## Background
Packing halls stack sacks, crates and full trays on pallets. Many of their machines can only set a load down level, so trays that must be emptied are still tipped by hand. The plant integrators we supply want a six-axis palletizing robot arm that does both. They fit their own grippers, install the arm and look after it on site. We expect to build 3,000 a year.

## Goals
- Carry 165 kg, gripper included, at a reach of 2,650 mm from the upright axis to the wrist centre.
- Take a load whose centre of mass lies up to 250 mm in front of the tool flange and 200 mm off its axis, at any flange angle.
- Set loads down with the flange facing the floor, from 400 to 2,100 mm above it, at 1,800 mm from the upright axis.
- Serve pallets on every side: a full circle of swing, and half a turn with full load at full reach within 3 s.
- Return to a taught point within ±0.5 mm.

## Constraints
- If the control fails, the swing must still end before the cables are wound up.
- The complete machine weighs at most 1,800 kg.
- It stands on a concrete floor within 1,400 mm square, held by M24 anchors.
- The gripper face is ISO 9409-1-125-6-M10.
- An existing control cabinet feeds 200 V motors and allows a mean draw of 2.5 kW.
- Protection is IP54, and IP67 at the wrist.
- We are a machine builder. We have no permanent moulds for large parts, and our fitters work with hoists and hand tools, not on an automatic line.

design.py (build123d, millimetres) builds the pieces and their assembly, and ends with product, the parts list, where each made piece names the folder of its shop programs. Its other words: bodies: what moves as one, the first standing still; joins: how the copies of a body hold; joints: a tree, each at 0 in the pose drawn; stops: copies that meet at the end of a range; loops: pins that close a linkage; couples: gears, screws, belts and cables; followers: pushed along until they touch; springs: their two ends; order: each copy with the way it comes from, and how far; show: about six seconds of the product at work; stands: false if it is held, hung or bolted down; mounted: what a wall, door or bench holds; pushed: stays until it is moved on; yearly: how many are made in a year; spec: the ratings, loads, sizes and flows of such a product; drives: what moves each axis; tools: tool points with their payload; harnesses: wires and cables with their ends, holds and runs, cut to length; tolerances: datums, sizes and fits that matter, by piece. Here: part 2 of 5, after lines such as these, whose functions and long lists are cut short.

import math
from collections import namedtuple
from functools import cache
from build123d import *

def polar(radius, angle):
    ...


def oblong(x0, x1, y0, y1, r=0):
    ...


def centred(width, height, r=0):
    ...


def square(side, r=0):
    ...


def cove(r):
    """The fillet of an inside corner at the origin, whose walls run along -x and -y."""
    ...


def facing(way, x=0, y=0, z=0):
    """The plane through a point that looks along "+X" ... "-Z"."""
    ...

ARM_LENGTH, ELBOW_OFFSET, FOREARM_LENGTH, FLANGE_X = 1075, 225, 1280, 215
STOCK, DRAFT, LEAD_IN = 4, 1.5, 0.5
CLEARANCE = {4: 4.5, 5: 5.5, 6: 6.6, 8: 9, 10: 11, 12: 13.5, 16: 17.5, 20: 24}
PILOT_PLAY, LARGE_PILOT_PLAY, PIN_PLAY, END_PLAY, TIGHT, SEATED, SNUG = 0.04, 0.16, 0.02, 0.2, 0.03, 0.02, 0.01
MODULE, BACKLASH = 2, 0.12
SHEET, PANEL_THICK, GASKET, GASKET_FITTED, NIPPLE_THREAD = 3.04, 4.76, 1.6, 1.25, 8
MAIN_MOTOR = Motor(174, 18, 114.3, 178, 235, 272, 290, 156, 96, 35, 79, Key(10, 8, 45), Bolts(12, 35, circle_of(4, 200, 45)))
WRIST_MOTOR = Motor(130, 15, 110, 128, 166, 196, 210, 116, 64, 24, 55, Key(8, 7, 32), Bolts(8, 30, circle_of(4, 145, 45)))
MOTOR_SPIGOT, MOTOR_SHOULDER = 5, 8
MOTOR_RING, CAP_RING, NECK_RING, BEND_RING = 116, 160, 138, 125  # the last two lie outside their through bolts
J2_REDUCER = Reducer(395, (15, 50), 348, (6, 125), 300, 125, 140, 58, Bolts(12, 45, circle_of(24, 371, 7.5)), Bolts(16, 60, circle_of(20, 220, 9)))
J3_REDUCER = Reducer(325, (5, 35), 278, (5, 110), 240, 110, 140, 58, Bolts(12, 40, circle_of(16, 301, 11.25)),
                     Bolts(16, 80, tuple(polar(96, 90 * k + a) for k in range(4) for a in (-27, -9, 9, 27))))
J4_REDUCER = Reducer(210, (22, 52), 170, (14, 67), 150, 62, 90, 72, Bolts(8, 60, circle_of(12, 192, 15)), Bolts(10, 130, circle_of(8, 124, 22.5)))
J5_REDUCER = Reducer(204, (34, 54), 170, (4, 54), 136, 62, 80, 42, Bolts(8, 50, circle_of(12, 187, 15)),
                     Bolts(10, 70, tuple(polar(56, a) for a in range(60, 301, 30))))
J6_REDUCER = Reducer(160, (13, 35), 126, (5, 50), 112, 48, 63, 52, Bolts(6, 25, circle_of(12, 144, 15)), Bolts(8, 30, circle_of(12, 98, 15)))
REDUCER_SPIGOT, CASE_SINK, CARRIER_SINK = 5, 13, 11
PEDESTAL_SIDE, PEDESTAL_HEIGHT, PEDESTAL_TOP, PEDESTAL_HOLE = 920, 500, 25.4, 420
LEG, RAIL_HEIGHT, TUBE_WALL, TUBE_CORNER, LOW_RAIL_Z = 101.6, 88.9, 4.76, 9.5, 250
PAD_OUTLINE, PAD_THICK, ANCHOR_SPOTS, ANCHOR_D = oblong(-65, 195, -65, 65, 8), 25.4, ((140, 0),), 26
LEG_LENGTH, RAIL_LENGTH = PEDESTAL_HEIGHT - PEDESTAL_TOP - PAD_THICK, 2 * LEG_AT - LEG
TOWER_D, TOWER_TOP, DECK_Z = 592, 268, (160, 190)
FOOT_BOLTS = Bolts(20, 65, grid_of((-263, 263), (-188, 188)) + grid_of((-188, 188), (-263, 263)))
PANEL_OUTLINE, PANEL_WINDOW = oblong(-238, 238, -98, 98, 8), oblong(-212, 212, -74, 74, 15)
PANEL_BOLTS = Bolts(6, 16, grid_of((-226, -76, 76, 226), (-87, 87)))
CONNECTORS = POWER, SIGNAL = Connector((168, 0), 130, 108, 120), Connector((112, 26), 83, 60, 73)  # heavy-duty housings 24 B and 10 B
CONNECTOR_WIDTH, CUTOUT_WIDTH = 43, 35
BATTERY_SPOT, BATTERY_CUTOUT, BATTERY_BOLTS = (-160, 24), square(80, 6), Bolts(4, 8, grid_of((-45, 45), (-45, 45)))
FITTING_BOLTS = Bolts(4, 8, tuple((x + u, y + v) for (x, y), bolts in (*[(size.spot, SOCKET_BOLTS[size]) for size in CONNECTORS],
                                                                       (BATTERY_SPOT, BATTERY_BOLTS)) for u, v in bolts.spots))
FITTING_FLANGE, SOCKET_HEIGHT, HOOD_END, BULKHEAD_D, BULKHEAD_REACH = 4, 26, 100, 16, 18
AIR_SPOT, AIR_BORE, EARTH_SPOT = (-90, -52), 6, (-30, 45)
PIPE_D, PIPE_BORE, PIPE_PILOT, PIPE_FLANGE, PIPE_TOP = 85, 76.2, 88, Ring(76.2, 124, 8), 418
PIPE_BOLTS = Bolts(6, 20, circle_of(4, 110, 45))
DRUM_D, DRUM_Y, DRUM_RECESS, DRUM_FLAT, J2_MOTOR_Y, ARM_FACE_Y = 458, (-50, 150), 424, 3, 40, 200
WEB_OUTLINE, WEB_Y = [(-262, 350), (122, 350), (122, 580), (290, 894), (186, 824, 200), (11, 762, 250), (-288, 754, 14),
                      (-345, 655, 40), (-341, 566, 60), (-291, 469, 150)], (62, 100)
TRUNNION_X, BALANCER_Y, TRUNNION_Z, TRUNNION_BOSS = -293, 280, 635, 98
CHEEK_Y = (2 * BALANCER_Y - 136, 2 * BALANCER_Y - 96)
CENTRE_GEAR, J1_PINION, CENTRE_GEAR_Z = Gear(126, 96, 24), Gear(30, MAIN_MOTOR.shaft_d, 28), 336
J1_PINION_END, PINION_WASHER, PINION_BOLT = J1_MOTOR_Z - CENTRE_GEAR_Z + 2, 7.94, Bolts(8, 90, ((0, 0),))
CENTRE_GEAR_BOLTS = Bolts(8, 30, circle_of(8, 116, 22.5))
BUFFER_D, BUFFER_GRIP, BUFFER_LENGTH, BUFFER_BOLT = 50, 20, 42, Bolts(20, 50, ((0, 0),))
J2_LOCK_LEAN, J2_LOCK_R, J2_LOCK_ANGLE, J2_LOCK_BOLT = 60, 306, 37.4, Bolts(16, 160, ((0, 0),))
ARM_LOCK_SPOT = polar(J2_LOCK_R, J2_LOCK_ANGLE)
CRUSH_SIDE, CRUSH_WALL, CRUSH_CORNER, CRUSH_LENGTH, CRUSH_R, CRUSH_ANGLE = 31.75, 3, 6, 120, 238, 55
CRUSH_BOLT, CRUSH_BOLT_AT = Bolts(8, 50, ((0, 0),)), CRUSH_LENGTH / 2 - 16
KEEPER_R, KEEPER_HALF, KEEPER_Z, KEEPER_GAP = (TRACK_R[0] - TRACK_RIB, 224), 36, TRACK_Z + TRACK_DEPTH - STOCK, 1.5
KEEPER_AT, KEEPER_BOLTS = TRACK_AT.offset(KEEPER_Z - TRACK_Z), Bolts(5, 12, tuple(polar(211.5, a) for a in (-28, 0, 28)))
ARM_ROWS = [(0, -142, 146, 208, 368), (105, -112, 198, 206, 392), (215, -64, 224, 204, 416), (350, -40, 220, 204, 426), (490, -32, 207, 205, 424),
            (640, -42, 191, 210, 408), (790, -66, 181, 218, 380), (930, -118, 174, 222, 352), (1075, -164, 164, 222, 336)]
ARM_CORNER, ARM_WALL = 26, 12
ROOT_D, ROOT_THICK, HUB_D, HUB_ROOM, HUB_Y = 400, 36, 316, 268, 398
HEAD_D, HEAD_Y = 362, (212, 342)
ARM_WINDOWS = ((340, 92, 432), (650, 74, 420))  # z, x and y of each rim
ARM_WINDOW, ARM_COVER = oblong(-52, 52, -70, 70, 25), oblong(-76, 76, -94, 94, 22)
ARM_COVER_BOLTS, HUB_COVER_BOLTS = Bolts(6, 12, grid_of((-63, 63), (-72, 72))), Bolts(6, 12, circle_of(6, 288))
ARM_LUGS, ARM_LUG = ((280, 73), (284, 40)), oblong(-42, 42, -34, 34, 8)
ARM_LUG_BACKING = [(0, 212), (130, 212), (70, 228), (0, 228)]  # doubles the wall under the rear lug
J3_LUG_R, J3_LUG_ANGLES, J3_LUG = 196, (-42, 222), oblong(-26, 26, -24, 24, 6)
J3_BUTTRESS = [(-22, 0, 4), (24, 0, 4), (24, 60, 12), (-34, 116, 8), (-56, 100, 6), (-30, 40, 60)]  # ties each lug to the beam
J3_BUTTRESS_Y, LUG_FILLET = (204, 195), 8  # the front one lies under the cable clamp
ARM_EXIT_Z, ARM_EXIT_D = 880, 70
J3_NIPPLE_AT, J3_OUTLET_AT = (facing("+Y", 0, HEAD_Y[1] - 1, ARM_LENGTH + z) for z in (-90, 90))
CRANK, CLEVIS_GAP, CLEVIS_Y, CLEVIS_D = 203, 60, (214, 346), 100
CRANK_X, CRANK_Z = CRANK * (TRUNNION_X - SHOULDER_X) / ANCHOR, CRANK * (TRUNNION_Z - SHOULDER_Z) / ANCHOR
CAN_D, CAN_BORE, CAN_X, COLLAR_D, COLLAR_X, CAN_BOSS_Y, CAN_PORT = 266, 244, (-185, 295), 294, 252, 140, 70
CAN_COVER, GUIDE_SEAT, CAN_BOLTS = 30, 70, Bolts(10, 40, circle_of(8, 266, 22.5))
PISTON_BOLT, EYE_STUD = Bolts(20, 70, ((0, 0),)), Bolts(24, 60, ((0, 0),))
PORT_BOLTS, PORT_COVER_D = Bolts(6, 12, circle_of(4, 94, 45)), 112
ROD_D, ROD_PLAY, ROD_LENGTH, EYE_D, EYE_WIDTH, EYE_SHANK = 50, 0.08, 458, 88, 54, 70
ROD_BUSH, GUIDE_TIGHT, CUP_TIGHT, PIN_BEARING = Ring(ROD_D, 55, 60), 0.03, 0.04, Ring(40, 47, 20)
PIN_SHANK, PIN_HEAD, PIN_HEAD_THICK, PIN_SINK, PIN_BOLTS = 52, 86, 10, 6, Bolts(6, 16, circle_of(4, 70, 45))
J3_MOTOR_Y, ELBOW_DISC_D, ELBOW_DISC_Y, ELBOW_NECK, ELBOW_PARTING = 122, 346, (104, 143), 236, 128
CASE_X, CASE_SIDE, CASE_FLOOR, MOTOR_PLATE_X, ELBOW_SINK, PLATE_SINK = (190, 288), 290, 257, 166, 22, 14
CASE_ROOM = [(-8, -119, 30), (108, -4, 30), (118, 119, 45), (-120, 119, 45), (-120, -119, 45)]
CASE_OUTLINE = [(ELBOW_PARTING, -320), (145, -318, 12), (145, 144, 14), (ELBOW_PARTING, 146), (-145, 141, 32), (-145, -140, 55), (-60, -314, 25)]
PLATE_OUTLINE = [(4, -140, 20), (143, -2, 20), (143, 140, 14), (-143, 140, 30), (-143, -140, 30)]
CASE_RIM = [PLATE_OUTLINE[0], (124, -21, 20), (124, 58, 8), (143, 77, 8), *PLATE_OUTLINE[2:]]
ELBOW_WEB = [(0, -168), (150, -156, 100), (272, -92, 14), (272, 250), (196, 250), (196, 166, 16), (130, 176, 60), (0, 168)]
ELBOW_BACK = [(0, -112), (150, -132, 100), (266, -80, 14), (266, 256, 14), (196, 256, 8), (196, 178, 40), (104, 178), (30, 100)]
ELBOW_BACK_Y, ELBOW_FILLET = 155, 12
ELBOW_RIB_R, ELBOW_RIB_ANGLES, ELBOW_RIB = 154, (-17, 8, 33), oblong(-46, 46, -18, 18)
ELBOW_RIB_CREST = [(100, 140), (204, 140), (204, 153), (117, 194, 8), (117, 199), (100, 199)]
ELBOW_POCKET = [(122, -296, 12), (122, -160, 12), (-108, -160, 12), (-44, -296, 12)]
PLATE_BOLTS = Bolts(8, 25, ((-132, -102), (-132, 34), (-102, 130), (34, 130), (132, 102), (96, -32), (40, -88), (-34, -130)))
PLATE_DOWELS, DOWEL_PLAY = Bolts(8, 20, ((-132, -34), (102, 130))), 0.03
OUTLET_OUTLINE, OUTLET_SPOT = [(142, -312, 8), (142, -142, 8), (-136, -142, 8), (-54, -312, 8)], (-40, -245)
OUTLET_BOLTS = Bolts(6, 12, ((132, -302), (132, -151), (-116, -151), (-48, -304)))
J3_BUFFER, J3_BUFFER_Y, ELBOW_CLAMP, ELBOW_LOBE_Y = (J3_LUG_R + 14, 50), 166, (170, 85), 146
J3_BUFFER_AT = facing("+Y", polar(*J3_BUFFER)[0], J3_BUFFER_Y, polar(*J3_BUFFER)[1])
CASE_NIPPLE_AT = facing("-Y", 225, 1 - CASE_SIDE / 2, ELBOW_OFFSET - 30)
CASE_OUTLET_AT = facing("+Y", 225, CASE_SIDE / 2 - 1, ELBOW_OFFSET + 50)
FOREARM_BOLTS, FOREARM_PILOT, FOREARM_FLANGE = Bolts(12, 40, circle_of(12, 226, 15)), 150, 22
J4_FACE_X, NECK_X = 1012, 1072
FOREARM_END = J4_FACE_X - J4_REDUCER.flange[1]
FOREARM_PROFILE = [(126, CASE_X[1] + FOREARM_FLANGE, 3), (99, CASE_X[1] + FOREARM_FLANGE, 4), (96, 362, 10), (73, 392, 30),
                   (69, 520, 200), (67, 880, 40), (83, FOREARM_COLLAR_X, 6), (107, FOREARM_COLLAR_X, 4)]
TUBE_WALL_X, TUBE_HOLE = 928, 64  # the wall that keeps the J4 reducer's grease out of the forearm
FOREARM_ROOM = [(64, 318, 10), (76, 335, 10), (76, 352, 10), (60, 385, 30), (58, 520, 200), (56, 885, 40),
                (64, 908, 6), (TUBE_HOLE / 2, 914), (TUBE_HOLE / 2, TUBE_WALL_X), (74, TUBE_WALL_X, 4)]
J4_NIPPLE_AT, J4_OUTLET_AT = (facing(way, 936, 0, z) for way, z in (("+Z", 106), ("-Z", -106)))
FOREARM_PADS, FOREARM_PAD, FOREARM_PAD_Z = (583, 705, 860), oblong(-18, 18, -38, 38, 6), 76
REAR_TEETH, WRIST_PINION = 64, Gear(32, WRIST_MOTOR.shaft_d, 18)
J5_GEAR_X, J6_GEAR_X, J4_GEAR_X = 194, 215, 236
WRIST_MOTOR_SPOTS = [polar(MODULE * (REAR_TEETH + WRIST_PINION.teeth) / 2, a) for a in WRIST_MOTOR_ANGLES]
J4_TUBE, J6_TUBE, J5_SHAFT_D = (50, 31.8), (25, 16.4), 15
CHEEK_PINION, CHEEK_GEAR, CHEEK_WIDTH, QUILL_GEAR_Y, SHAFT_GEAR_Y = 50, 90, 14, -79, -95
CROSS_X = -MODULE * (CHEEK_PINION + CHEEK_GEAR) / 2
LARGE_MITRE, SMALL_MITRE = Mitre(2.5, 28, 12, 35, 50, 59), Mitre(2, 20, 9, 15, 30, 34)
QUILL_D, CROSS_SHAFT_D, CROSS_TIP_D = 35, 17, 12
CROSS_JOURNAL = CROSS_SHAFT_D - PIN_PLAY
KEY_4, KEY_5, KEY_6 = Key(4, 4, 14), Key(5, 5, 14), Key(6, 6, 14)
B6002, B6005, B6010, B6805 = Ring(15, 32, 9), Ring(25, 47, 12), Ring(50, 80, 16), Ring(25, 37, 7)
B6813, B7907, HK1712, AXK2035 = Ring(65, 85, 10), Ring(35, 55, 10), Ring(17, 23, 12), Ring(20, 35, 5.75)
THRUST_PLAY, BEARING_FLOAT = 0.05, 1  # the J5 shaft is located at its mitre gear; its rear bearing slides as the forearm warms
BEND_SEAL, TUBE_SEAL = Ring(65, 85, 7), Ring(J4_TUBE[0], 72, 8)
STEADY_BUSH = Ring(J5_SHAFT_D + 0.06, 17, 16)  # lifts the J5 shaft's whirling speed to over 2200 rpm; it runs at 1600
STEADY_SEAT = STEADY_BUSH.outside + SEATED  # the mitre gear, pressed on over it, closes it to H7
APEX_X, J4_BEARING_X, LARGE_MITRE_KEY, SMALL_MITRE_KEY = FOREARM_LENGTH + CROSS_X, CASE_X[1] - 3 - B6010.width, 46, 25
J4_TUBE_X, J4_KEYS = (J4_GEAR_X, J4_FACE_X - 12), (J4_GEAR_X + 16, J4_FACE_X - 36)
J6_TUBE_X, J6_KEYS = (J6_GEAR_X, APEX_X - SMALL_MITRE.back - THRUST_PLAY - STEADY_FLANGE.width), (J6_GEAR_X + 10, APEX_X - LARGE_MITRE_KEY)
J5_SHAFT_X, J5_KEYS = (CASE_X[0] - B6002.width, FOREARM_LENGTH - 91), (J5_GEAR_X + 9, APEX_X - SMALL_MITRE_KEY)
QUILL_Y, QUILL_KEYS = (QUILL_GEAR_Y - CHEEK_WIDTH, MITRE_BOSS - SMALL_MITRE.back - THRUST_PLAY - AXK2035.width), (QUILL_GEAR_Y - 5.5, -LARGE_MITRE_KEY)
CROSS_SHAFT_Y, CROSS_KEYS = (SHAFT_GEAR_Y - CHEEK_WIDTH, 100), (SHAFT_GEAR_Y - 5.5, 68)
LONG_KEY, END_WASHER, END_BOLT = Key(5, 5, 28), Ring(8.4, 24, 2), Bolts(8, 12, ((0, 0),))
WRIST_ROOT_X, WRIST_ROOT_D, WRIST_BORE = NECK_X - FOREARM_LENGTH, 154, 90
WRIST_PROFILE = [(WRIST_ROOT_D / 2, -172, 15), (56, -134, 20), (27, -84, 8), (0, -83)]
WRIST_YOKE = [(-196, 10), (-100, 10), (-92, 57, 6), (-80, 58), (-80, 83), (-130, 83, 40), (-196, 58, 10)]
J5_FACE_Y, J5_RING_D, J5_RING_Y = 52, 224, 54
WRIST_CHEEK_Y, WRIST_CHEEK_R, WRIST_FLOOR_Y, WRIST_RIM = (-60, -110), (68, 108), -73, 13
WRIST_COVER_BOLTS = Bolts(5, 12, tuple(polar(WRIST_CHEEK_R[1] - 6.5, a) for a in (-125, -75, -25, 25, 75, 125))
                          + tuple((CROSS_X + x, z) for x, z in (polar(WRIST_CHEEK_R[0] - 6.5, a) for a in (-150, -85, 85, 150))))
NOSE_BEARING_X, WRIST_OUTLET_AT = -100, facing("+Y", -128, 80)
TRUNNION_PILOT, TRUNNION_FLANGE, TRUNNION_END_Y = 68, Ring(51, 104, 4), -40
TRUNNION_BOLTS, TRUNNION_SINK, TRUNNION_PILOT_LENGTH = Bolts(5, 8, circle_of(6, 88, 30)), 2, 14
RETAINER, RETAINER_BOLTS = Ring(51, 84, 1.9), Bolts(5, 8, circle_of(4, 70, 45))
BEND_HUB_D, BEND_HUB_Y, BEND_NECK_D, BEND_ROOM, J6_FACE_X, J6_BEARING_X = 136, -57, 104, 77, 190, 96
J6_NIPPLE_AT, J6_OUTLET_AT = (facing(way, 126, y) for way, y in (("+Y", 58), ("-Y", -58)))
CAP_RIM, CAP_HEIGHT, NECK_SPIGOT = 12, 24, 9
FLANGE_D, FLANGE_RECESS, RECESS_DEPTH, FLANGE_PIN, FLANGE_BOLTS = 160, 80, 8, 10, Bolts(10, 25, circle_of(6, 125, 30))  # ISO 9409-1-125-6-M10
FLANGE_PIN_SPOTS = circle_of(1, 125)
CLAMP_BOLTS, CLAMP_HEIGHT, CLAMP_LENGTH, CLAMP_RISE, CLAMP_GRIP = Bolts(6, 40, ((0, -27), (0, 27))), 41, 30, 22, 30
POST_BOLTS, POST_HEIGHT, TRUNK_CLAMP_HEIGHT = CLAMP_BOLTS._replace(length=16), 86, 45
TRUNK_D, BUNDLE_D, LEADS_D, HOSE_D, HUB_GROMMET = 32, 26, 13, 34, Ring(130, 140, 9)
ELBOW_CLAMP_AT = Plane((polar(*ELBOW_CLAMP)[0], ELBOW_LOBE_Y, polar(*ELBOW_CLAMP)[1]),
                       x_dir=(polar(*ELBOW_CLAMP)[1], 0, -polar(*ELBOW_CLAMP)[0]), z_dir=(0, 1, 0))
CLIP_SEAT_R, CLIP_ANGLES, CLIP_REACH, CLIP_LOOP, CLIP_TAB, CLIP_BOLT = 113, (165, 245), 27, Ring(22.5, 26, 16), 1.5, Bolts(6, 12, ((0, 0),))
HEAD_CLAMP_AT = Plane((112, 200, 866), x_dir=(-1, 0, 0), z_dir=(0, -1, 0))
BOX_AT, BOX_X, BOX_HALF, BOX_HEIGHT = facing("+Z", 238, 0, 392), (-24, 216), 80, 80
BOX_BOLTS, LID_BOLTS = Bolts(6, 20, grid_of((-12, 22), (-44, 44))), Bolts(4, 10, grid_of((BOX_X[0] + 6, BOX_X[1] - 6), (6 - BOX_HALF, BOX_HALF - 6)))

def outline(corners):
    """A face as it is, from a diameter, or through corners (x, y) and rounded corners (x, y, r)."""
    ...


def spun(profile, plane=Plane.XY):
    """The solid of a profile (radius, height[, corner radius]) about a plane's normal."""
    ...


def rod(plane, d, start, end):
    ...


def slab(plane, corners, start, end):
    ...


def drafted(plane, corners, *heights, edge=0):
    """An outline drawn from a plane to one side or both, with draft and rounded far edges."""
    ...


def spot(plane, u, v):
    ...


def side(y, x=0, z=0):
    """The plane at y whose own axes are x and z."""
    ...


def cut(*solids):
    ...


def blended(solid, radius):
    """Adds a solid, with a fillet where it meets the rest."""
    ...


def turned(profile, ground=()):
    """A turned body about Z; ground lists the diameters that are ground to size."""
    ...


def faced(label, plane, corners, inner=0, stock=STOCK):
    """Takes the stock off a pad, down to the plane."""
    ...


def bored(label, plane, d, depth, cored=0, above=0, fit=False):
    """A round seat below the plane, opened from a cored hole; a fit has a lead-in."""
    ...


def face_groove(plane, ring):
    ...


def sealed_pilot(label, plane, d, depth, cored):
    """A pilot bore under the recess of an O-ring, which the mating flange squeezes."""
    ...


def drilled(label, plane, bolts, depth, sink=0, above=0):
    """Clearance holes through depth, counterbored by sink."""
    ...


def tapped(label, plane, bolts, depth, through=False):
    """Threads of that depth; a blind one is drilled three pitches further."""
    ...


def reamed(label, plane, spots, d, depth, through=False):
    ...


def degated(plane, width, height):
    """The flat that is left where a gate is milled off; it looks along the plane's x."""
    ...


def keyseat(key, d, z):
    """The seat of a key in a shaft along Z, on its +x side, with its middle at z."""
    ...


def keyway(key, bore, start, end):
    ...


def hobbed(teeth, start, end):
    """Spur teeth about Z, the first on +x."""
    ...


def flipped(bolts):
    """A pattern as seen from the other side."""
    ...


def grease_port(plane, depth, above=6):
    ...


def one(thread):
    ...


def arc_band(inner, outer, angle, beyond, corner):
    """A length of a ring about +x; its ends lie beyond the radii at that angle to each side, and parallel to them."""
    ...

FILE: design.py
def arm_loft(wall):
    """The beam of the lower arm, or with a wall its hollow; the flanks lean in from the parting."""
    slope, r, sections = math.tan(math.radians(2)), ARM_CORNER - wall, []
    for z, x0, x1, y0, y1 in ARM_ROWS:
        x0, x1, y0, y1 = x0 + wall, x1 - wall, y0 + wall, y1 - wall
        near, far = slope * (BALANCER_Y - y0), slope * (y1 - BALANCER_Y)
        corners = [(x0, BALANCER_Y), (x0 + near, y0, r), (x1 - near, y0, r), (x1, BALANCER_Y), (x1 - far, y1, r), (x0 + far, y1, r)]
        sections.append(Pos(0, 0, z) * outline(corners).outer_wire())
    return Solid.make_loft(sections)


def radial(y, radius, angle, z=0):
    """The plane at y, looking along -Y, at a radius and angle from the axis at height z."""
    x, up = polar(radius, angle)
    return Plane((x, y, z + up), x_dir=(x, 0, up), z_dir=(0, -1, 0))


@cache
def arm_skin():
    face = ARM_FACE_Y - STOCK
    with BuildPart() as skin:
        add(arm_loft(0))
        add(drafted(side(BALANCER_Y), HUB_D, 60, BALANCER_Y - HUB_Y - STOCK))
        add(spun([(0, face + 13), (62, face + 13), (66, face), (ROOT_D / 2 - 1, face), (ROOT_D / 2, face + 26, 8),
                  (HUB_D / 2 - 6, face + 50), (0, face + 50)], facing("+Y")))
        add(drafted(side(BALANCER_Y, 0, ARM_LENGTH), HEAD_D, BALANCER_Y - HEAD_Y[0], edge=5))
        blended(drafted(side(BALANCER_Y, 0, ARM_LENGTH), HEAD_D, BALANCER_Y - HEAD_Y[1], edge=24), 8)
        clevis = oblong(-CLEVIS_D / 2, 110, -CLEVIS_D / 2, CLEVIS_D / 2, CLEVIS_D / 2 - 2)
        for way, y in zip((-1, 1), CLEVIS_Y):
            inner = BALANCER_Y + way * CLEVIS_GAP / 2
            add(drafted(side(inner, CRANK_X, CRANK_Z), clevis, inner - y - 2 * way, edge=4))
        j2_rear, j2_front = (drafted(radial(BALANCER_Y, *lug), ARM_LUG, BALANCER_Y - DRUM_Y[1] - 8, edge=4) for lug in ARM_LUGS)
        j3_seats = [radial(BALANCER_Y, J3_LUG_R, angle, ARM_LENGTH) for angle in J3_LUG_ANGLES]
        j3_front, j3_rear = (drafted(seat, J3_LUG, BALANCER_Y - 191, edge=3) for seat in j3_seats)
        for front, rear in ((j2_front, j2_rear), (j3_front, j3_rear)):
            blended(rear, LUG_FILLET)
            add(front)
        blended(drafted(HEAD_CLAMP_AT.offset(-28), oblong(-20, 20, -40, 40, 8), 28 + STOCK), 8)
        front, rear = (drafted(j3_seats[1], J3_BUTTRESS, BALANCER_Y - y, edge=3) for y in J3_BUTTRESS_Y)
        add([front.mirror(Plane.YZ), rear])
        add(drafted(side(226, 30, 842), oblong(-48, 48, -20, 20, 6), 14, edge=2))
        for z, x, y in ARM_WINDOWS:
            blended(drafted(facing("+Y", x, y - 40, z), ARM_COVER, 40 + STOCK), 4)
    return skin.part


@cache
def arm_room():
    floor, seat = ARM_FACE_Y + ROOT_THICK, J3_REDUCER.body_d / 2 - STOCK
    with BuildPart() as room:
        add(arm_loft(ARM_WALL))
        cut(rod(facing("+Y", 0, 0, ARM_LENGTH), HEAD_D - 20, 100, 500), rod(facing("+Y"), ROOT_D - 40, 100, floor + 12),
            rod(facing("+Y"), HUB_D, HUB_Y - 26, 500))
        add(spun([(0, 150), (ARM_EXIT_D / 2, 150), (ARM_EXIT_D / 2, 220), (0, 222)], facing("+X", 0, BALANCER_Y, ARM_EXIT_Z)))
        cut(*[slab(facing("+Y", x, y, z), ARM_COVER, -24, 0) for z, x, y in ARM_WINDOWS])
        cut(spun(ARM_LUG_BACKING, radial(0, *ARM_LUGS[0]).reverse()))
        add(spun([(0, floor - 10), (78, floor - 10, 6), (90, floor + STOCK), (126, floor + STOCK), (HUB_ROOM / 2, floor + 10),
                  (HUB_ROOM / 2, HUB_Y + 20), (0, HUB_Y + 20)], facing("+Y")))
        add(spun([(0, HEAD_Y[0] - 20), (seat, HEAD_Y[0] - 20), (seat, 272), (seat + 20, 280, 6), (seat + 20, HEAD_Y[1] - 16, 12),
                  (0, HEAD_Y[1] - 16)], facing("+Y", 0, 0, ARM_LENGTH)))
        for z, x, y in ARM_WINDOWS:
            add(slab(facing("+Y", x, y, z), ARM_WINDOW, -70, 20))
    return room.part


def make_lower_arm():
    root, hub, head = side(ARM_FACE_Y), facing("+Y", y=HUB_Y), side(ARM_FACE_Y + J3_REDUCER.flange[1], 0, ARM_LENGTH)
    crank = facing("+Y", CRANK_X, CLEVIS_Y[1], CRANK_Z)
    with BuildPart() as arm:
        add(arm_skin())
        cut(arm_room())
        faced("J2 reducer face", root, ROOT_D + 4, inner=J2_REDUCER.spigot - 16)
        bored("J2 reducer pilot", root, J2_REDUCER.spigot, REDUCER_SPIGOT + 1, cored=J2_REDUCER.spigot - 16, fit=True)
        bored("J3 reducer face", head, J3_REDUCER.flange_d + 3, 0, cored=J3_REDUCER.body_d - 2 * STOCK, above=24)
        bored("J3 reducer pilot", head, J3_REDUCER.body_d, 40, cored=J3_REDUCER.body_d - 2 * STOCK, fit=True)
        tapped("J3 case threads", head, J3_REDUCER.case_bolts, 27)
        faced("clamp seat", HEAD_CLAMP_AT, oblong(-22, 22, -42, 42))
        tapped("clamp threads", HEAD_CLAMP_AT, CLAMP_BOLTS, 12)
        faced("hub rim", hub, HUB_D + 4, inner=HUB_ROOM, stock=12)
        drilled("J2 carrier holes", facing("+Y", y=ARM_FACE_Y + ROOT_THICK + STOCK), J2_REDUCER.carrier_bolts, ROOT_THICK + STOCK, sink=STOCK, above=1)
        tapped("hub cover threads", hub, HUB_COVER_BOLTS, 12)
        lock = facing("+Y", ARM_LOCK_SPOT[0], BALANCER_Y - 2, ARM_LOCK_SPOT[1])
        bored("lock screw seat", lock, 28, 0, above=3)
        drilled("lock screw hole", lock, J2_LOCK_BOLT, 122)
        for z, x, y in ARM_WINDOWS:
            faced("window rim", facing("+Y", x, y, z), oblong(-78, 78, -96, 96))
            tapped("cover threads", facing("+Y", x, y, z), ARM_COVER_BOLTS, 12)
        bored("crank pin spot face", crank, PIN_HEAD + 4, 0, above=3)
        bored("crank pin bore", crank, PIN_BEARING.bore, CLEVIS_Y[1] - CLEVIS_Y[0] - 6, fit=True)
        tapped("crank pin threads", crank, PIN_BOLTS, 16)
        grease_port(J3_NIPPLE_AT, 15)
        grease_port(J3_OUTLET_AT, 15)
        degated(Plane((0, BALANCER_Y, ARM_LENGTH + HEAD_D / 2 - 2), (0, 0, 1), (0, 1, 0)), 70, 56)
    return arm.part


@cache
def elbow_skin():
    case = facing("+X", 0, 0, ELBOW_OFFSET)
    near, far = ELBOW_DISC_Y
    with BuildPart() as skin:
        add(slab(case, CASE_OUTLINE, CASE_X[0] + 3, CASE_X[1] + STOCK))
        add(slab(case, CASE_RIM, CASE_X[0] - STOCK, CASE_X[0] + 3))
        add(drafted(side(ELBOW_PARTING), ELBOW_WEB, ELBOW_PARTING - near - 2, ELBOW_PARTING - far + 2))
        add(spun([(0, near), (ELBOW_DISC_D / 2 - 1, near, 5), (ELBOW_DISC_D / 2, ELBOW_PARTING), (ELBOW_DISC_D / 2 - 1, far, 5),
                  (ELBOW_NECK / 2 + 2, far, 8), (ELBOW_NECK / 2, ARM_FACE_Y + STOCK), (0, ARM_FACE_Y + STOCK)], facing("+Y")))
        add(drafted(side(ELBOW_PARTING), ELBOW_BACK, ELBOW_PARTING - ELBOW_BACK_Y))
        for angle in ELBOW_RIB_ANGLES:
            add(drafted(radial(far, ELBOW_RIB_R, angle), ELBOW_RIB, far - ARM_FACE_Y) & spun(ELBOW_RIB_CREST, facing("+Y")))
        add(slab(facing("+Z", CASE_X[0] + 3, near + 2), cove(ELBOW_FILLET), -93, 166))
        add(drafted(radial(ELBOW_PARTING, *J3_BUFFER), BUFFER_D + 12, ELBOW_PARTING - J3_BUFFER_Y - 2))
        add(drafted(radial(ELBOW_PARTING, *ELBOW_CLAMP), oblong(-30, 39, -19, 19, 8), ELBOW_PARTING - far + 1))
        add(drafted(radial(ELBOW_PARTING + 1, *ELBOW_CLAMP), oblong(-36, 36, -16, 16, 8), ELBOW_PARTING - ELBOW_LOBE_Y - 1))
        cut(spun([(0, J3_MOTOR_Y - STOCK), (122, J3_MOTOR_Y - STOCK), (128, J3_MOTOR_Y + 3, 3),
                  (154, J3_MOTOR_Y + 3, 6), (158, near - 1), (0, near - 1)], facing("+Y")))
        add(slab(facing("+X"), [(-62, 350), (ELBOW_PARTING, 350), (ELBOW_PARTING, 368),
                                (66, BOX_AT.origin.Z + STOCK), (-62, BOX_AT.origin.Z + STOCK)], 208, 272))
    return skin.part


@cache
def elbow_room():
    case, pilot = facing("+X", 0, 0, ELBOW_OFFSET), MAIN_MOTOR.pilot / 2 - STOCK
    with BuildPart() as room:
        add(slab(case, CASE_ROOM, CASE_X[0] - 20, CASE_FLOOR))
        add(slab(case, oblong(-30, 122, -142, 10, 14), CASE_X[0] + 28, CASE_FLOOR - 14))
        add(slab(case, ELBOW_POCKET, CASE_X[0] + 16, CASE_X[1] + 20))
        add(rod(spot(case, *OUTLET_SPOT), 36, CASE_X[0] - 20, CASE_X[1]))
        add(rod(case, B6010.outside - 12, CASE_FLOOR - 1, CASE_X[1] + 20))
        add(spun([(0, J3_MOTOR_Y - 20), (pilot, J3_MOTOR_Y - 20), (pilot, J3_MOTOR_Y + 14), (76, J3_MOTOR_Y + 28, 8), (76, ARM_FACE_Y - 24, 8),
                  (64, ARM_FACE_Y - 14), (64, ARM_FACE_Y + 20), (0, ARM_FACE_Y + 20)], facing("+Y")))
    return room.part


def make_elbow_housing():
    joint, motor = facing("+Y", y=ARM_FACE_Y), side(J3_MOTOR_Y)
    rear, front = facing("-X", CASE_X[0], 0, ELBOW_OFFSET), facing("+X", CASE_X[1], 0, ELBOW_OFFSET)
    upright = Plane(rear.origin, (0, 0, -1), rear.z_dir)
    with BuildPart() as elbow:
        add(elbow_skin())
        cut(elbow_room())
        faced("J3 reducer face", joint, ELBOW_NECK + 6, inner=128)
        bored("J3 reducer pilot", joint, J3_REDUCER.spigot, REDUCER_SPIGOT + 1, cored=128, fit=True)
        bored("buffer seat", J3_BUFFER_AT, BUFFER_D + 16, 0, above=3)
        tapped("buffer thread", J3_BUFFER_AT, BUFFER_BOLT, 34)
        bored("clamp seat", ELBOW_CLAMP_AT, 80, 0, above=3)
        tapped("clamp threads", ELBOW_CLAMP_AT, CLAMP_BOLTS, 12)
        grease_port(CASE_NIPPLE_AT, 26)
        grease_port(CASE_OUTLET_AT, 36)
        faced("J3 motor face", motor, 254, inner=MAIN_MOTOR.pilot - 2 * STOCK)
        bored("J3 motor pilot", motor, MAIN_MOTOR.pilot, 18, cored=MAIN_MOTOR.pilot - 2 * STOCK, fit=True)
        tapped("J3 motor threads", motor, MAIN_MOTOR.bolts, 22)
        tapped("conduit clip threads", motor, CLIP_BOLT._replace(spots=[polar(CLIP_SEAT_R, a) for a in CLIP_ANGLES]), 13)
        drilled("J3 carrier holes", motor, J3_REDUCER.carrier_bolts, ARM_FACE_Y - J3_MOTOR_Y, sink=ELBOW_SINK)
        faced("motor plate face", upright, oblong(-142, 142, -100, 147))
        faced("motor plate face, beside the clamp lug", upright, oblong(-142, -18, -126, -63))
        cut(slab(upright, oblong(-18, 50, -126, -63), 0, STOCK))
        faced("motor plate face, corner", rear, oblong(100, 145, -144, -56))
        tapped("motor plate threads", rear, flipped(PLATE_BOLTS), 18)
        reamed("dowel holes", rear, flipped(PLATE_DOWELS).spots, PLATE_DOWELS.thread, 12)
        faced("forearm face", front, oblong(-147, 147, -322, 148))
        bored("forearm pilot", front, FOREARM_PILOT, 3, cored=B6010.outside - 12, fit=True)
        bored("J4 bearing seat", front.offset(-3), B6010.outside - SEATED, B6010.width, cored=B6010.outside - 12, fit=True)
        tapped("forearm threads", front, FOREARM_BOLTS, 21)
        tapped("outlet plate threads", front, OUTLET_BOLTS, 12)
        faced("valve box seat", BOX_AT, oblong(-30, 40, -66, 80))
        tapped("valve box threads", BOX_AT, BOX_BOLTS, 15)
    return elbow.part


@cache
def forearm_skin():
    rear, front = CASE_X[1] - STOCK, FOREARM_END + STOCK
    with BuildPart() as skin:
        add(spun([(0, rear), (FOREARM_PROFILE[0][0], rear), *FOREARM_PROFILE, (FOREARM_PROFILE[-1][0], front), (0, front)], facing("+X")))
        for x in FOREARM_PADS:
            blended(drafted(facing("+Z", x, 0, 40), FOREARM_PAD, FOREARM_PAD_Z - 40 + STOCK), 8)
    return skin.part


@cache
def forearm_room():
    rear, front = CASE_X[1] - 30, FOREARM_END + 20
    return spun([(0, rear), (FOREARM_ROOM[0][0], rear), *FOREARM_ROOM, (FOREARM_ROOM[-1][0], front), (0, front)], facing("+X"))


def make_forearm():
    rear, front = facing("-X", CASE_X[1]), facing("+X", FOREARM_END)
    with BuildPart() as forearm:
        add(forearm_skin())
        cut(forearm_room())
        faced("elbow face", rear, 256, inner=2 * FOREARM_ROOM[0][0])
        sealed_pilot("centring ring seat", rear, FOREARM_PILOT, 6, 2 * FOREARM_ROOM[0][0])
        drilled("elbow holes", rear, FOREARM_BOLTS, FOREARM_FLANGE + 2)
        faced("J4 reducer face", front, 218, inner=148)
        bored("J4 reducer pilot", front, J4_REDUCER.body_d, 17, cored=148, fit=True)
        drilled("J4 case holes", front, J4_REDUCER.case_bolts, 46)
        bored("tube seal seat", facing("+X", TUBE_WALL_X), TUBE_SEAL.outside, TUBE_SEAL.width + 1, cored=TUBE_HOLE, fit=True)
        grease_port(J4_NIPPLE_AT, 34)
        grease_port(J4_OUTLET_AT, 34)
        for x in FOREARM_PADS:
            faced("equipment pad", Plane((x, 0, FOREARM_PAD_Z), (0, 1, 0), (0, 0, 1)), oblong(-40, 40, -20, 20))
            tapped("equipment threads", facing("+Z", x, 0, FOREARM_PAD_Z), CLAMP_BOLTS, 12)
    return forearm.part


def wrist_cheek(inset=0):
    """Two circles with a hollow waist, which the hand passes at the ends of its bend."""
    with BuildSketch() as cheek:
        Circle(WRIST_CHEEK_R[1] - inset)
        with Locations((CROSS_X, 0)):
            Circle(WRIST_CHEEK_R[0] - inset)
        fillet([v for v in cheek.vertices() if abs(v.Y) > 1], 50 + inset)
    return cheek.face()


@cache
def wrist_skin():
    root, cross = WRIST_ROOT_X - STOCK, facing("+Y", CROSS_X)
    ring_top = J5_FACE_Y + J5_REDUCER.flange[0] + STOCK
    with BuildPart() as skin:
        extrude(side(WRIST_CHEEK_Y[0]) * wrist_cheek(), WRIST_CHEEK_Y[0] - WRIST_CHEEK_Y[1] + STOCK, dir=(0, -1, 0))
        fillet(skin.faces().sort_by(Axis.Y)[-1].edges(), 8)
        blended(spun([(0, root), (WRIST_ROOT_D / 2, root), *WRIST_PROFILE], facing("+X")), 8)
        blended(spun([(0, -65), (50, -65), (50, 44, 14), (0, 45)], cross), 8)
        add(drafted(Plane.XY, WRIST_YOKE, 44, -44))
        blended(spun([(0, J5_RING_Y), (J5_RING_D / 2, J5_RING_Y + 2, 6), (J5_RING_D / 2, ring_top), (0, ring_top)], facing("+Y")), 4)
        cut(slab(facing("+X", WRIST_CHEEK_R[1]), oblong(40, 120, -60, 60), 0, 10))  # a flat to stand on while the neck is bored
    return skin.part


@cache
def wrist_room():
    with BuildPart() as room:
        extrude(side(WRIST_FLOOR_Y) * wrist_cheek(WRIST_RIM), 60, dir=(0, -1, 0))
        cut(rod(side(WRIST_FLOOR_Y, CROSS_X), RETAINER.outside + 2, 0, STOCK), rod(side(WRIST_FLOOR_Y), TRUNNION_FLANGE.outside + 2, 0, STOCK))
        add(spun([(0, WRIST_ROOT_X - 20), (WRIST_BORE / 2 - 2, WRIST_ROOT_X - 20), (WRIST_BORE / 2 - 2, CROSS_X + 4, 8), (0, CROSS_X + 4)], facing("+X")))
        add(spun([(0, -49.5), (40, -49.5, 4), (40, 34, 6), (0, 34)], facing("+Y", CROSS_X)))
        add(rod(facing("+Y"), J5_REDUCER.body_d - 2 * STOCK, J5_RING_Y - 10, 110))
    return room.part

def make_wrist_body():
    root, ring, rim = facing("-X", WRIST_ROOT_X), facing("+Y", y=J5_FACE_Y + J5_REDUCER.flange[0]), side(WRIST_CHEEK_Y[1])
    with BuildPart() as body:
        add(wrist_skin())
        cut(wrist_room())
        faced("cover face", rim, oblong(CROSS_X - 70, 110, -110, 110))
        tapped("cover threads", rim, WRIST_COVER_BOLTS, 11)
        bored("retainer seat", side(WRIST_FLOOR_Y, CROSS_X), RETAINER.outside + 6, END_PLAY, above=STOCK + 1)  # the retainer bears on the bearings
        tapped("retainer threads", side(WRIST_FLOOR_Y, CROSS_X), RETAINER_BOLTS, 8)
        bored("quill passage", side(WRIST_FLOOR_Y, CROSS_X), B7907.outside - 5, 25, above=1)
        bored("quill bearing seat", side(WRIST_FLOOR_Y, CROSS_X), B7907.outside - SNUG, 2 * B7907.width, cored=B7907.outside - 5, fit=True)
        bored("trunnion seat", side(WRIST_FLOOR_Y), TRUNNION_FLANGE.outside + 6, 0, above=STOCK + 1)
        sealed_pilot("trunnion pilot", side(WRIST_FLOOR_Y), TRUNNION_PILOT, TRUNNION_PILOT_LENGTH, 0)
        tapped("trunnion threads", side(WRIST_FLOOR_Y), TRUNNION_BOLTS, 7.5)
        faced("J5 reducer face", ring, J5_RING_D + 4, inner=J5_REDUCER.body_d - 2 * STOCK)
        bored("J5 reducer pilot", ring, J5_REDUCER.body_d, 33, cored=J5_REDUCER.body_d - 2 * STOCK, fit=True)
        tapped("J5 case threads", ring, J5_REDUCER.case_bolts, 21)
        grease_port(WRIST_OUTLET_AT, 48)
        faced("neck face", root, WRIST_ROOT_D + 4, inner=WRIST_BORE - 4)
        bored("neck pilot", root, WRIST_BORE, NECK_SPIGOT + 1, cored=WRIST_BORE - 4, fit=True)
        face_groove(root, NECK_RING)
        tapped("neck threads", root, J4_REDUCER.carrier_bolts, 22)
        bored("nose bearing seat", facing("-X", NOSE_BEARING_X), B6002.outside - SEATED, B6002.width, above=5, fit=True)
        bored("nose relief", facing("-X", NOSE_BEARING_X + B6002.width), 25, 1)
    return body.part


@cache
def bend_skin():
    front = J6_FACE_X - J6_REDUCER.flange[1] + STOCK
    with BuildPart() as skin:
        add(rod(facing("+Y"), BEND_HUB_D, BEND_HUB_Y - STOCK, J5_FACE_Y + STOCK))
        blended(spun([(0, 0), (BEND_NECK_D / 2 - 1, 0), (BEND_NECK_D / 2 - 1, 114, 6), (FLANGE_D / 2, 134, 4), (FLANGE_D / 2, front), (0, front)],
                     facing("+X")), 4)
    return skin.part


@cache
def bend_room():
    with BuildPart() as room:
        add(rod(facing("+Y"), BEND_ROOM, BEND_HUB_Y - 20, J5_FACE_Y + 20))
        add(rod(facing("+X"), BEND_ROOM - 1, 0, J6_FACE_X))
    return room.part


def make_bend_housing():
    drive, idle, front = facing("+Y", y=J5_FACE_Y), side(BEND_HUB_Y), facing("+X", J6_FACE_X - J6_REDUCER.flange[1])
    with BuildPart() as housing:
        add(bend_skin())
        cut(bend_room())
        faced("J5 reducer face", drive, BEND_HUB_D + 4, inner=BEND_ROOM)
        bored("J5 reducer pilot", drive, J5_REDUCER.spigot, REDUCER_SPIGOT + 1, cored=BEND_ROOM, fit=True)
        tapped("J5 carrier threads", drive, J5_REDUCER.carrier_bolts, 22)
        faced("seal face", idle, BEND_HUB_D + 4, inner=BEND_ROOM)
        bored("bearing and seal seat", idle, B6813.outside - SEATED, TRUNNION_END_Y - BEND_HUB_Y, cored=BEND_ROOM, fit=True)
        faced("J6 reducer face", front, FLANGE_D + 4, inner=BEND_ROOM - 1)
        bored("J6 reducer pilot", front, J6_REDUCER.body_d, 16, cored=BEND_ROOM - 1, fit=True)
        bored("input bearing seat", front.offset(-16), B6010.outside - SEATED, front.origin.X - 16 - J6_BEARING_X, cored=BEND_ROOM - 1, fit=True)
        tapped("J6 case threads", front, J6_REDUCER.case_bolts, 13)
        for port in (J6_NIPPLE_AT, J6_OUTLET_AT):
            grease_port(port, 22, above=23)
    return housing.part


@cache
def can_skin():
    rear, front = CAN_X[0], CAN_X[1] + STOCK
    with BuildPart() as skin:
        add(spun([(0, rear - 2 * STOCK), (PORT_COVER_D / 2, rear - 2 * STOCK), (PORT_COVER_D / 2 + 4, rear - 2), (CAN_D / 2, rear + 2, 20),
                  (CAN_D / 2, COLLAR_X - 14, 15), (COLLAR_D / 2, COLLAR_X, 8), (COLLAR_D / 2, front), (0, front)], facing("+X")))
        blended(drafted(side(0), 92, CAN_BOSS_Y + STOCK, -CAN_BOSS_Y - STOCK), 8)
    return skin.part


@cache
def can_room():
    rear, front = CAN_X
    return spun([(0, rear - 30), (CAN_PORT / 2, rear - 30), (CAN_PORT / 2, rear + 14), (CAN_BORE / 2, rear + 14, 8),
                 (CAN_BORE / 2, front + 20), (0, front + 20)], facing("+X"))


def make_balancer_can():
    mouth, port = facing("+X", CAN_X[1]), facing("-X", CAN_X[0] - STOCK)
    with BuildPart() as can:
        add(can_skin())
        cut(can_room())
        faced("cover face", mouth, COLLAR_D + 4, inner=CAN_BORE)
        tapped("cover threads", mouth, CAN_BOLTS, 24)
        faced("port face", port, PORT_COVER_D + 10, inner=CAN_PORT)
        tapped("port threads", port, PORT_BOLTS, 11)
        for boss in (facing("+Y", y=CAN_BOSS_Y), side(-CAN_BOSS_Y)):
            faced("trunnion face", boss, 94)
            bored("trunnion bearing seat", boss, PIN_BEARING.outside - CUP_TIGHT, 23, fit=True)
    return can.part


@cache
def can_cover_skin():
    with BuildPart() as skin:
        add(drafted(Plane.XY.offset(-STOCK), COLLAR_D, CAN_COVER + STOCK, edge=6))
        cut(drafted(Plane.XY.offset(CAN_COVER), GUIDE_SEAT - 6, -40))
    return skin.part


def make_balancer_cover():
    inner = facing("-Z")
    with BuildPart() as cover:
        add(can_cover_skin())
        faced("spring seat", inner, CAN_BORE, inner=GUIDE_SEAT - 2 * STOCK)
        faced("can face", inner, COLLAR_D + 4, inner=CAN_BORE)
        bored("rod guide seat", facing("+Z", z=CAN_COVER), GUIDE_SEAT, CAN_COVER + 0.5, cored=GUIDE_SEAT - 2 * STOCK, fit=True)
        drilled("screw holes", facing("+Z", z=CAN_COVER), CAN_BOLTS, CAN_COVER, sink=11)
    return cover.part


@cache
def rod_eye_skin():
    end = -EYE_SHANK - STOCK
    with BuildPart() as skin:
        add(drafted(side(0), EYE_D, EYE_WIDTH / 2, -EYE_WIDTH / 2, edge=4))
        add(spun([(0, end), (EYE_WIDTH / 2 + 2, end + 2), (EYE_WIDTH / 2 - 6, -28), (0, -28)], facing("+X")))
        cut(*[drafted(side(way * EYE_WIDTH / 2), PIN_BEARING.outside - 6, way * EYE_WIDTH / 2) for way in (1, -1)])
    return skin.part


def make_rod_eye():
    end = facing("-X", -EYE_SHANK)
    with BuildPart() as eye:
        add(rod_eye_skin())
        bored("bearing seat", facing("+Y", y=EYE_WIDTH / 2), PIN_BEARING.outside - CUP_TIGHT, EYE_WIDTH + 1, cored=PIN_BEARING.outside - 2 * STOCK, fit=True)
        faced("rod face", end, EYE_WIDTH + 6)
        tapped("rod thread", end, one(EYE_STUD.thread), 30)
    return eye.part


@cache
def motor_plate_skin():
    rear = facing("+X", MOTOR_PLATE_X - STOCK)
    with BuildPart() as skin:
        add(drafted(facing("+X", CASE_X[0] + STOCK), PLATE_OUTLINE, MOTOR_PLATE_X - CASE_X[0] - 2 * STOCK))
        cut(*[drafted(spot(rear, *place), WRIST_MOTOR.pilot - 6, 40) for place in WRIST_MOTOR_SPOTS])
    return skin.part


def make_motor_plate():
    front, rear, thick = facing("+X", CASE_X[0]), facing("-X", MOTOR_PLATE_X), CASE_X[0] - MOTOR_PLATE_X
    with BuildPart() as plate:
        add(motor_plate_skin())
        faced("gear case face", front, square(CASE_SIDE))
        for place in WRIST_MOTOR_SPOTS:
            bored("motor pilot", spot(front, *place), WRIST_MOTOR.pilot, thick + 0.5, cored=WRIST_MOTOR.pilot - 8, fit=True)
        bored("J5 shaft bearing seat", front, B6002.outside + PIN_PLAY, B6002.width + BEARING_FLOAT, fit=True)
        reamed("dowel holes", front, PLATE_DOWELS.spots, PLATE_DOWELS.thread + DOWEL_PLAY, 10)
        faced("motor face", rear, square(CASE_SIDE))
        for place in WRIST_MOTOR_SPOTS:
            tapped("motor threads", facing("-X", MOTOR_PLATE_X, *place), WRIST_MOTOR.bolts, 17)
        drilled("screw holes", rear, flipped(PLATE_BOLTS), thick, sink=PLATE_SINK)
    return plate.part


# ---- Pedestal
def box_tube(width, height, start, end, wall=TUBE_WALL, corner=TUBE_CORNER):
    add(slab(Plane.XY, oblong(-width / 2, width / 2, -height / 2, height / 2, corner), start, end))
    w, h = width / 2 - wall, height / 2 - wall
    cut(slab(Plane.XY, oblong(-w, w, -h, h, corner - wall), start, end))


def make_pedestal_leg():
    with BuildPart() as leg:
        box_tube(LEG, LEG, 0, LEG_LENGTH)
    return leg.part


def make_pedestal_rail():
    with BuildPart() as rail:
        box_tube(LEG, RAIL_HEIGHT, -RAIL_LENGTH / 2, RAIL_LENGTH / 2)
    return rail.part


def flat_piece(face, thickness, *patterns, windows=()):
    """A cut blank with the clearance holes of screw patterns, and windows (place, outline)."""
    with BuildSketch() as blank:
        add(face)
        for bolts in patterns:
            with Locations(*bolts.spots):
                Circle(CLEARANCE[bolts.thread] / 2, mode=Mode.SUBTRACT)
        for place, corners in windows:
            add(Pos(*place) * outline(corners), mode=Mode.SUBTRACT)
    extrude(blank.sketch, thickness)


def make_pedestal_top():
    with BuildPart() as top:
        flat_piece(outline(square(PEDESTAL_SIDE, 10)), PEDESTAL_TOP, windows=[((0, 0), PEDESTAL_HOLE)])
        tapped("foot threads", Plane.XY.offset(PEDESTAL_TOP), FOOT_BOLTS, PEDESTAL_TOP, through=True)
    return top.part


def make_floor_pad():
    with BuildPart() as pad:
        flat_piece(outline(PAD_OUTLINE), PAD_THICK, windows=[(place, ANCHOR_D) for place in (*ANCHOR_SPOTS, (0, 0))])
    return pad.part


# ---- Keeper and buffers of the J1 stop
def make_slider_keeper():  # lies over the slider's ledge
    with BuildPart() as keeper:
        flat_piece(arc_band(*KEEPER_R, KEEPER_HALF, 0, 3), SHEET, KEEPER_BOLTS)
    return keeper.part


def make_crush_tube():  # bears the drive's peak, folds up in a crash at speed and is then replaced
    with BuildPart() as tube:
        box_tube(CRUSH_SIDE, CRUSH_SIDE, -CRUSH_LENGTH / 2, CRUSH_LENGTH / 2, CRUSH_WALL, CRUSH_CORNER)
        drilled("screw hole", facing("+Y", 0, CRUSH_SIDE / 2, CRUSH_BOLT_AT), CRUSH_BOLT, CRUSH_SIDE)
    return tube.part


# ---- Sheet covers
def make_connector_panel():
    windows = [*[(size.spot, centred(CUTOUT_WIDTH, size.cutout, 3)) for size in CONNECTORS], (BATTERY_SPOT, BATTERY_CUTOUT),
               (AIR_SPOT, BULKHEAD_D + 0.4), (EARTH_SPOT, CLEARANCE[6])]
    with BuildPart() as panel:
        flat_piece(outline(PANEL_OUTLINE), PANEL_THICK, PANEL_BOLTS, windows=windows)
        tapped("socket and battery box threads", Plane.XY.offset(PANEL_THICK), FITTING_BOLTS, PANEL_THICK, through=True)
    return panel.part


def make_arm_cover():
    with BuildPart() as cover:
        flat_piece(outline(ARM_COVER), SHEET, ARM_COVER_BOLTS, POST_BOLTS._replace(spots=[s[::-1] for s in POST_BOLTS.spots]))
    return cover.part


def make_hub_cover():
    with BuildPart() as cover:
        flat_piece(outline(HUB_D - 6), SHEET, HUB_COVER_BOLTS, windows=[((0, 0), HUB_GROMMET.outside)])
    return cover.part


def make_port_cover():
    with BuildPart() as cover:
        flat_piece(outline(PORT_COVER_D), SHEET, PORT_BOLTS, windows=[((0, 0), 8)])
    return cover.part


def make_pinion_washer():
    with BuildPart() as washer:
        flat_piece(outline(MAIN_MOTOR.shaft_d + 13), PINION_WASHER, PINION_BOLT)
    return washer.part


def make_outlet_plate():
    with BuildPart() as plate:
        flat_piece(outline(OUTLET_OUTLINE), SHEET, OUTLET_BOLTS, windows=[(OUTLET_SPOT, BULKHEAD_D + 0.4)])
    return plate.part


def make_wrist_cover():
    with BuildPart() as cover:
        flat_piece(wrist_cheek(), SHEET, WRIST_COVER_BOLTS)
    return cover.part


def make_panel_gasket():  # squeezed by 22%
    with BuildPart() as gasket:
        flat_piece(outline(PANEL_OUTLINE), GASKET, PANEL_BOLTS, windows=[((0, 0), PANEL_WINDOW)])
    return gasket.part


def make_wrist_gasket():  # squeezed by 22%
    with BuildPart() as gasket:
        flat_piece(wrist_cheek() - wrist_cheek(WRIST_RIM), GASKET, WRIST_COVER_BOLTS)
    return gasket.part


# ---- Turned pieces
def stepped(outside, inside=()):
    """The profile of outside and inside steps (diameter, from, to), with a lead-in on every outer edge."""
    points = [(d / 2, z) for d, *ends in outside for z in ends]
    points += [(d / 2, z) for d, *ends in inside[::-1] for z in ends[::-1]] or [(0, outside[-1][2]), (0, outside[0][1])]
    profile = []
    for k, (r, z) in enumerate(points):
        back, on = (Vector(*points[(k + n) % len(points)]) - Vector(r, z) for n in (-1, 1))
        edge = r > 0 and on.cross(back).Z > 0 and min(back.length, on.length) > 2 * LEAD_IN
        profile += [(r + LEAD_IN * v.X / v.length, z + LEAD_IN * v.Y / v.length) for v in (back, on)] if edge else [(r, z)]
    return profile


def make_cable_pipe():
    deck, top, flange = DECK_Z[1] - DECK_Z[0] - 8, PIPE_TOP - DECK_Z[0], PIPE_FLANGE.width
    with BuildPart() as pipe:
        turned(stepped([(PIPE_FLANGE.outside, -flange, 0), (PIPE_PILOT - 0.2, 0, deck), (PIPE_D, deck, top)], [(PIPE_BORE, -flange, top)]))
        drilled("screw holes", facing("-Z", z=-flange), PIPE_BOLTS, flange)
    return pipe.part


def make_centre_gear():
    teeth, bore, width = CENTRE_GEAR
    with BuildPart() as gear:
        turned(stepped([(MODULE * (teeth + 2), 0, width)], [(bore, 0, width)]), ground=(-bore,))
        drilled("screw holes", Plane.XY.offset(width), CENTRE_GEAR_BOLTS, width, sink=9)
        hobbed(teeth, 0, width)
    return gear.part


def make_j1_pinion():
    (teeth, bore, width), end = J1_PINION, J1_PINION_END
    with BuildPart() as pinion:
        turned(stepped([(54, MOTOR_SHOULDER, end - width), (MODULE * (teeth + 2), end - width, end)], [(bore, MOTOR_SHOULDER, end)]), ground=(-bore,))
        keyway(MAIN_MOTOR.key, bore, MOTOR_SHOULDER, end)
        hobbed(teeth, end - width, end)
    return pinion.part


def wrist_pinion(gear_x):  # goes on at 150 C, so that no force passes through the motor's bearings
    teeth, bore, width = WRIST_PINION
    start, bore = gear_x - MOTOR_PLATE_X, bore - SEATED
    with BuildPart() as pinion:
        turned(stepped([(42, MOTOR_SHOULDER, start), (MODULE * (teeth + 2), start, start + width)], [(bore, MOTOR_SHOULDER, start + width)]), ground=(-bore,))
        keyway(WRIST_MOTOR.key, WRIST_MOTOR.shaft_d, MOTOR_SHOULDER, start + width)
        hobbed(teeth, start, start + width)
    return pinion.part


def make_j4_pinion():
    return wrist_pinion(J4_GEAR_X)


def make_j5_pinion():
    return wrist_pinion(J5_GEAR_X)


def make_j6_pinion():
    return wrist_pinion(J6_GEAR_X)


def spur_gear(teeth, shaft, width, key, boss, fit=TIGHT):
    """A keyed gear, shrunk on its shaft, with a boss that bears on the next inner ring."""
    bore = shaft - fit
    with BuildPart() as gear:
        turned(stepped([(MODULE * (teeth + 2), 0, width), (shaft + key.height + 3, width, width + boss)], [(bore, 0, width + boss)]), ground=(-bore,))
        keyway(key, shaft, 0, width + boss)
        hobbed(teeth, 0, width)
    return gear.part


def make_j4_gear():
    return spur_gear(REAR_TEETH, J4_TUBE[0], WRIST_PINION.width, KEY_6, J4_BEARING_X - J4_GEAR_X - WRIST_PINION.width, SEATED)


def make_j5_gear():
    return spur_gear(REAR_TEETH, J5_SHAFT_D, WRIST_PINION.width, KEY_5, J5_GEAR_X - CASE_X[0], SNUG)


def make_j6_gear():
    return spur_gear(REAR_TEETH, J6_TUBE[0], WRIST_PINION.width, KEY_6, J4_GEAR_X - J6_GEAR_X - WRIST_PINION.width, SEATED)


def make_j5_cheek_pinion():
    return spur_gear(CHEEK_PINION, CROSS_JOURNAL, CHEEK_WIDTH, KEY_5, QUILL_Y[0] - SHAFT_GEAR_Y - END_PLAY)


def make_j5_cheek_gear():
    return spur_gear(CHEEK_GEAR, CROSS_JOURNAL, CHEEK_WIDTH, KEY_5, QUILL_Y[0] - SHAFT_GEAR_Y - END_PLAY)


def make_j6_cheek_pinion():
    return spur_gear(CHEEK_PINION, QUILL_D, CHEEK_WIDTH, KEY_6, WRIST_FLOOR_Y - QUILL_GEAR_Y)


def make_j6_cheek_gear():
    return spur_gear(CHEEK_GEAR, QUILL_D, CHEEK_WIDTH, KEY_6, WRIST_FLOOR_Y - QUILL_GEAR_Y)


def long_shaft(d, bore, ends, key, seats):
    with BuildPart() as shaft:
        add(rod(Plane.XY, d, *ends))
        if bore:
            cut(rod(Plane.XY, bore, *ends))
        for z in seats:
            keyseat(key, d, z)
    return shaft.part


def make_j4_tube():  # the bearing's seat is only snug, as the J4 gear closes it further
    seat, drill = (B6805.outside - SNUG) / 2, (B6805.outside - 0.5) / 2
    with BuildPart() as tube:
        add(long_shaft(*J4_TUBE, J4_TUBE_X, KEY_6, J4_KEYS))
        cut(spun([(0, 0), (seat, 0), (seat, B6805.width), (drill, B6805.width), (0, B6805.width + 0.6 * drill)], Plane.XY.offset(J4_GEAR_X)))
    return tube.part


def make_j6_tube():
    with BuildPart() as tube:
        add(long_shaft(*J6_TUBE, J6_TUBE_X, KEY_6, J6_KEYS))
        cut(rod(Plane.XY.offset(J6_TUBE_X[1]), STEADY_SEAT, -STEADY_BUSH.width, 0))
    return tube.part


def make_j5_shaft():
    return long_shaft(J5_SHAFT_D, 0, J5_SHAFT_X, KEY_5, J5_KEYS)


def make_quill():
    with BuildPart() as quill:
        turned(stepped([(QUILL_D + SNUG, *QUILL_Y)], [(HK1712.outside - TIGHT, *QUILL_Y)]), ground=(QUILL_D + SNUG, TIGHT - HK1712.outside))
        for y in QUILL_KEYS:
            keyseat(KEY_6, QUILL_D, y)
    return quill.part


def make_mitre_shaft():
    with BuildPart() as shaft:
        turned(stepped([(CROSS_JOURNAL, CROSS_SHAFT_Y[0], -SMALL_MITRE.back), (CROSS_TIP_D, -SMALL_MITRE.back, -SMALL_MITRE.front)]),
               ground=(CROSS_JOURNAL, CROSS_TIP_D))
        keyseat(KEY_5, CROSS_SHAFT_D, CROSS_KEYS[0])
        keyseat(KEY_4, CROSS_TIP_D, -SMALL_MITRE_KEY)
    return shaft.part


def make_cross_shaft():
    with BuildPart() as shaft:
        turned(stepped([(CROSS_JOURNAL, *CROSS_SHAFT_Y)]), ground=(CROSS_JOURNAL,))
        for key, y in zip((KEY_5, LONG_KEY), CROSS_KEYS):
            keyseat(key, CROSS_SHAFT_D, y)
        tapped("end thread", Plane.XY.offset(CROSS_SHAFT_Y[1]), END_BOLT, 13)
    return shaft.part


def make_centring_ring():
    with BuildPart() as ring:
        turned(stepped([(FOREARM_PILOT - LARGE_PILOT_PLAY, 0, 8.8)], [(B6010.outside - 6, 0, 8.8)]))
    return ring.part


def make_wrist_neck():
    length = NECK_X - J4_FACE_X
    end = length + NECK_SPIGOT
    seat = end - 2 * B6005.width
    with BuildPart() as neck:
        turned(stepped([(J4_REDUCER.carrier_d, 0, length), (WRIST_BORE - PILOT_PLAY, length, end)],
                       [(J4_REDUCER.spigot, 0, 30), (B6005.outside - 6, 30, seat), (B6005.outside - SEATED, seat, end)]))
        drilled("screw holes", facing("-Z"), J4_REDUCER.carrier_bolts, length)
    return neck.part


def make_bend_trunnion():  # its lip takes the thrust of the mitre gear
    (lip, flange, thick), seat, end = TRUNNION_FLANGE, WRIST_FLOOR_Y, TRUNNION_END_Y
    shoulder, mouth = seat + TRUNNION_PILOT_LENGTH, seat + 2 * B7907.width
    with BuildPart() as trunnion:
        turned(stepped([(flange, seat - thick, seat), (TRUNNION_PILOT - PILOT_PLAY, seat, shoulder), (B6813.bore + SEATED, shoulder, end)],
                       [(lip, seat - thick, seat), (B7907.outside - SNUG, seat, mouth), (B7907.outside + 2.5, mouth, end)]))
        drilled("screw holes", facing("-Z", z=seat - thick), TRUNNION_BOLTS, thick, sink=TRUNNION_SINK)
    return trunnion.part


def make_bearing_retainer():
    with BuildPart() as retainer:
        flat_piece(outline(RETAINER.outside), RETAINER.width, RETAINER_BOLTS, windows=[((0, 0), RETAINER.bore)])
    return retainer.part


def make_j5_cap():
    r, room = J5_REDUCER.flange_d / 2, J5_REDUCER.carrier_d / 2 + 4
    with BuildPart() as cap:
        turned([(0, 11), (room, 11), (room, 0), (r - 1, 0), (r, 1), (r, CAP_RIM - 2), (r - 2, CAP_RIM),
                (84, CAP_RIM), (80, CAP_HEIGHT - 5), (72, CAP_HEIGHT), (0, CAP_HEIGHT)])
        drilled("screw holes", Plane.XY.offset(CAP_RIM), J5_REDUCER.case_bolts, CAP_RIM)
        tapped("grease inlet", Plane.XY.offset(CAP_HEIGHT), one(NIPPLE_THREAD), CAP_HEIGHT - 11, through=True)
    return cap.part


def make_tool_flange():  # ISO 9409-1-125-6-M10
    thick = FLANGE_X - J6_FACE_X
    face, web = Plane.XY.offset(thick), (REDUCER_SPIGOT + 1, thick - RECESS_DEPTH)
    with BuildPart() as flange:
        turned(stepped([(J6_REDUCER.carrier_d, 0, 5), (FLANGE_D, 5, thick)], [(J6_REDUCER.spigot, 0, web[0]), (0, *web), (FLANGE_RECESS, web[1], thick)]))
        tapped("tool threads", face, FLANGE_BOLTS, thick - 5, through=True)
        reamed("tool pin hole", face, FLANGE_PIN_SPOTS, FLANGE_PIN, 12)
        drilled("carrier screw holes", face, J6_REDUCER.carrier_bolts, thick, sink=9)
    return flange.part


def flanged_pin(*steps):
    """A hardened pin of steps (diameter, from, to) under a screwed head."""
    steps = [(d - PIN_PLAY, *ends) for d, *ends in steps]
    with BuildPart() as pin:
        turned(stepped([(PIN_HEAD, -PIN_HEAD_THICK, 0), *steps]), ground=[d for d, *_ in steps])
        drilled("screw holes", facing("-Z", z=-PIN_HEAD_THICK), PIN_BOLTS, PIN_HEAD_THICK, sink=PIN_SINK)
    return pin.part


def trunnion_pin(reach):
    return flanged_pin((PIN_SHANK, 0, reach - END_PLAY), (PIN_BEARING.bore, reach - END_PLAY, reach + PIN_BEARING.width))


def make_near_trunnion_pin():
    return trunnion_pin(BALANCER_Y - CAN_BOSS_Y - WEB_Y[0])


def make_far_trunnion_pin():
    return trunnion_pin(CHEEK_Y[1] - BALANCER_Y - CAN_BOSS_Y)
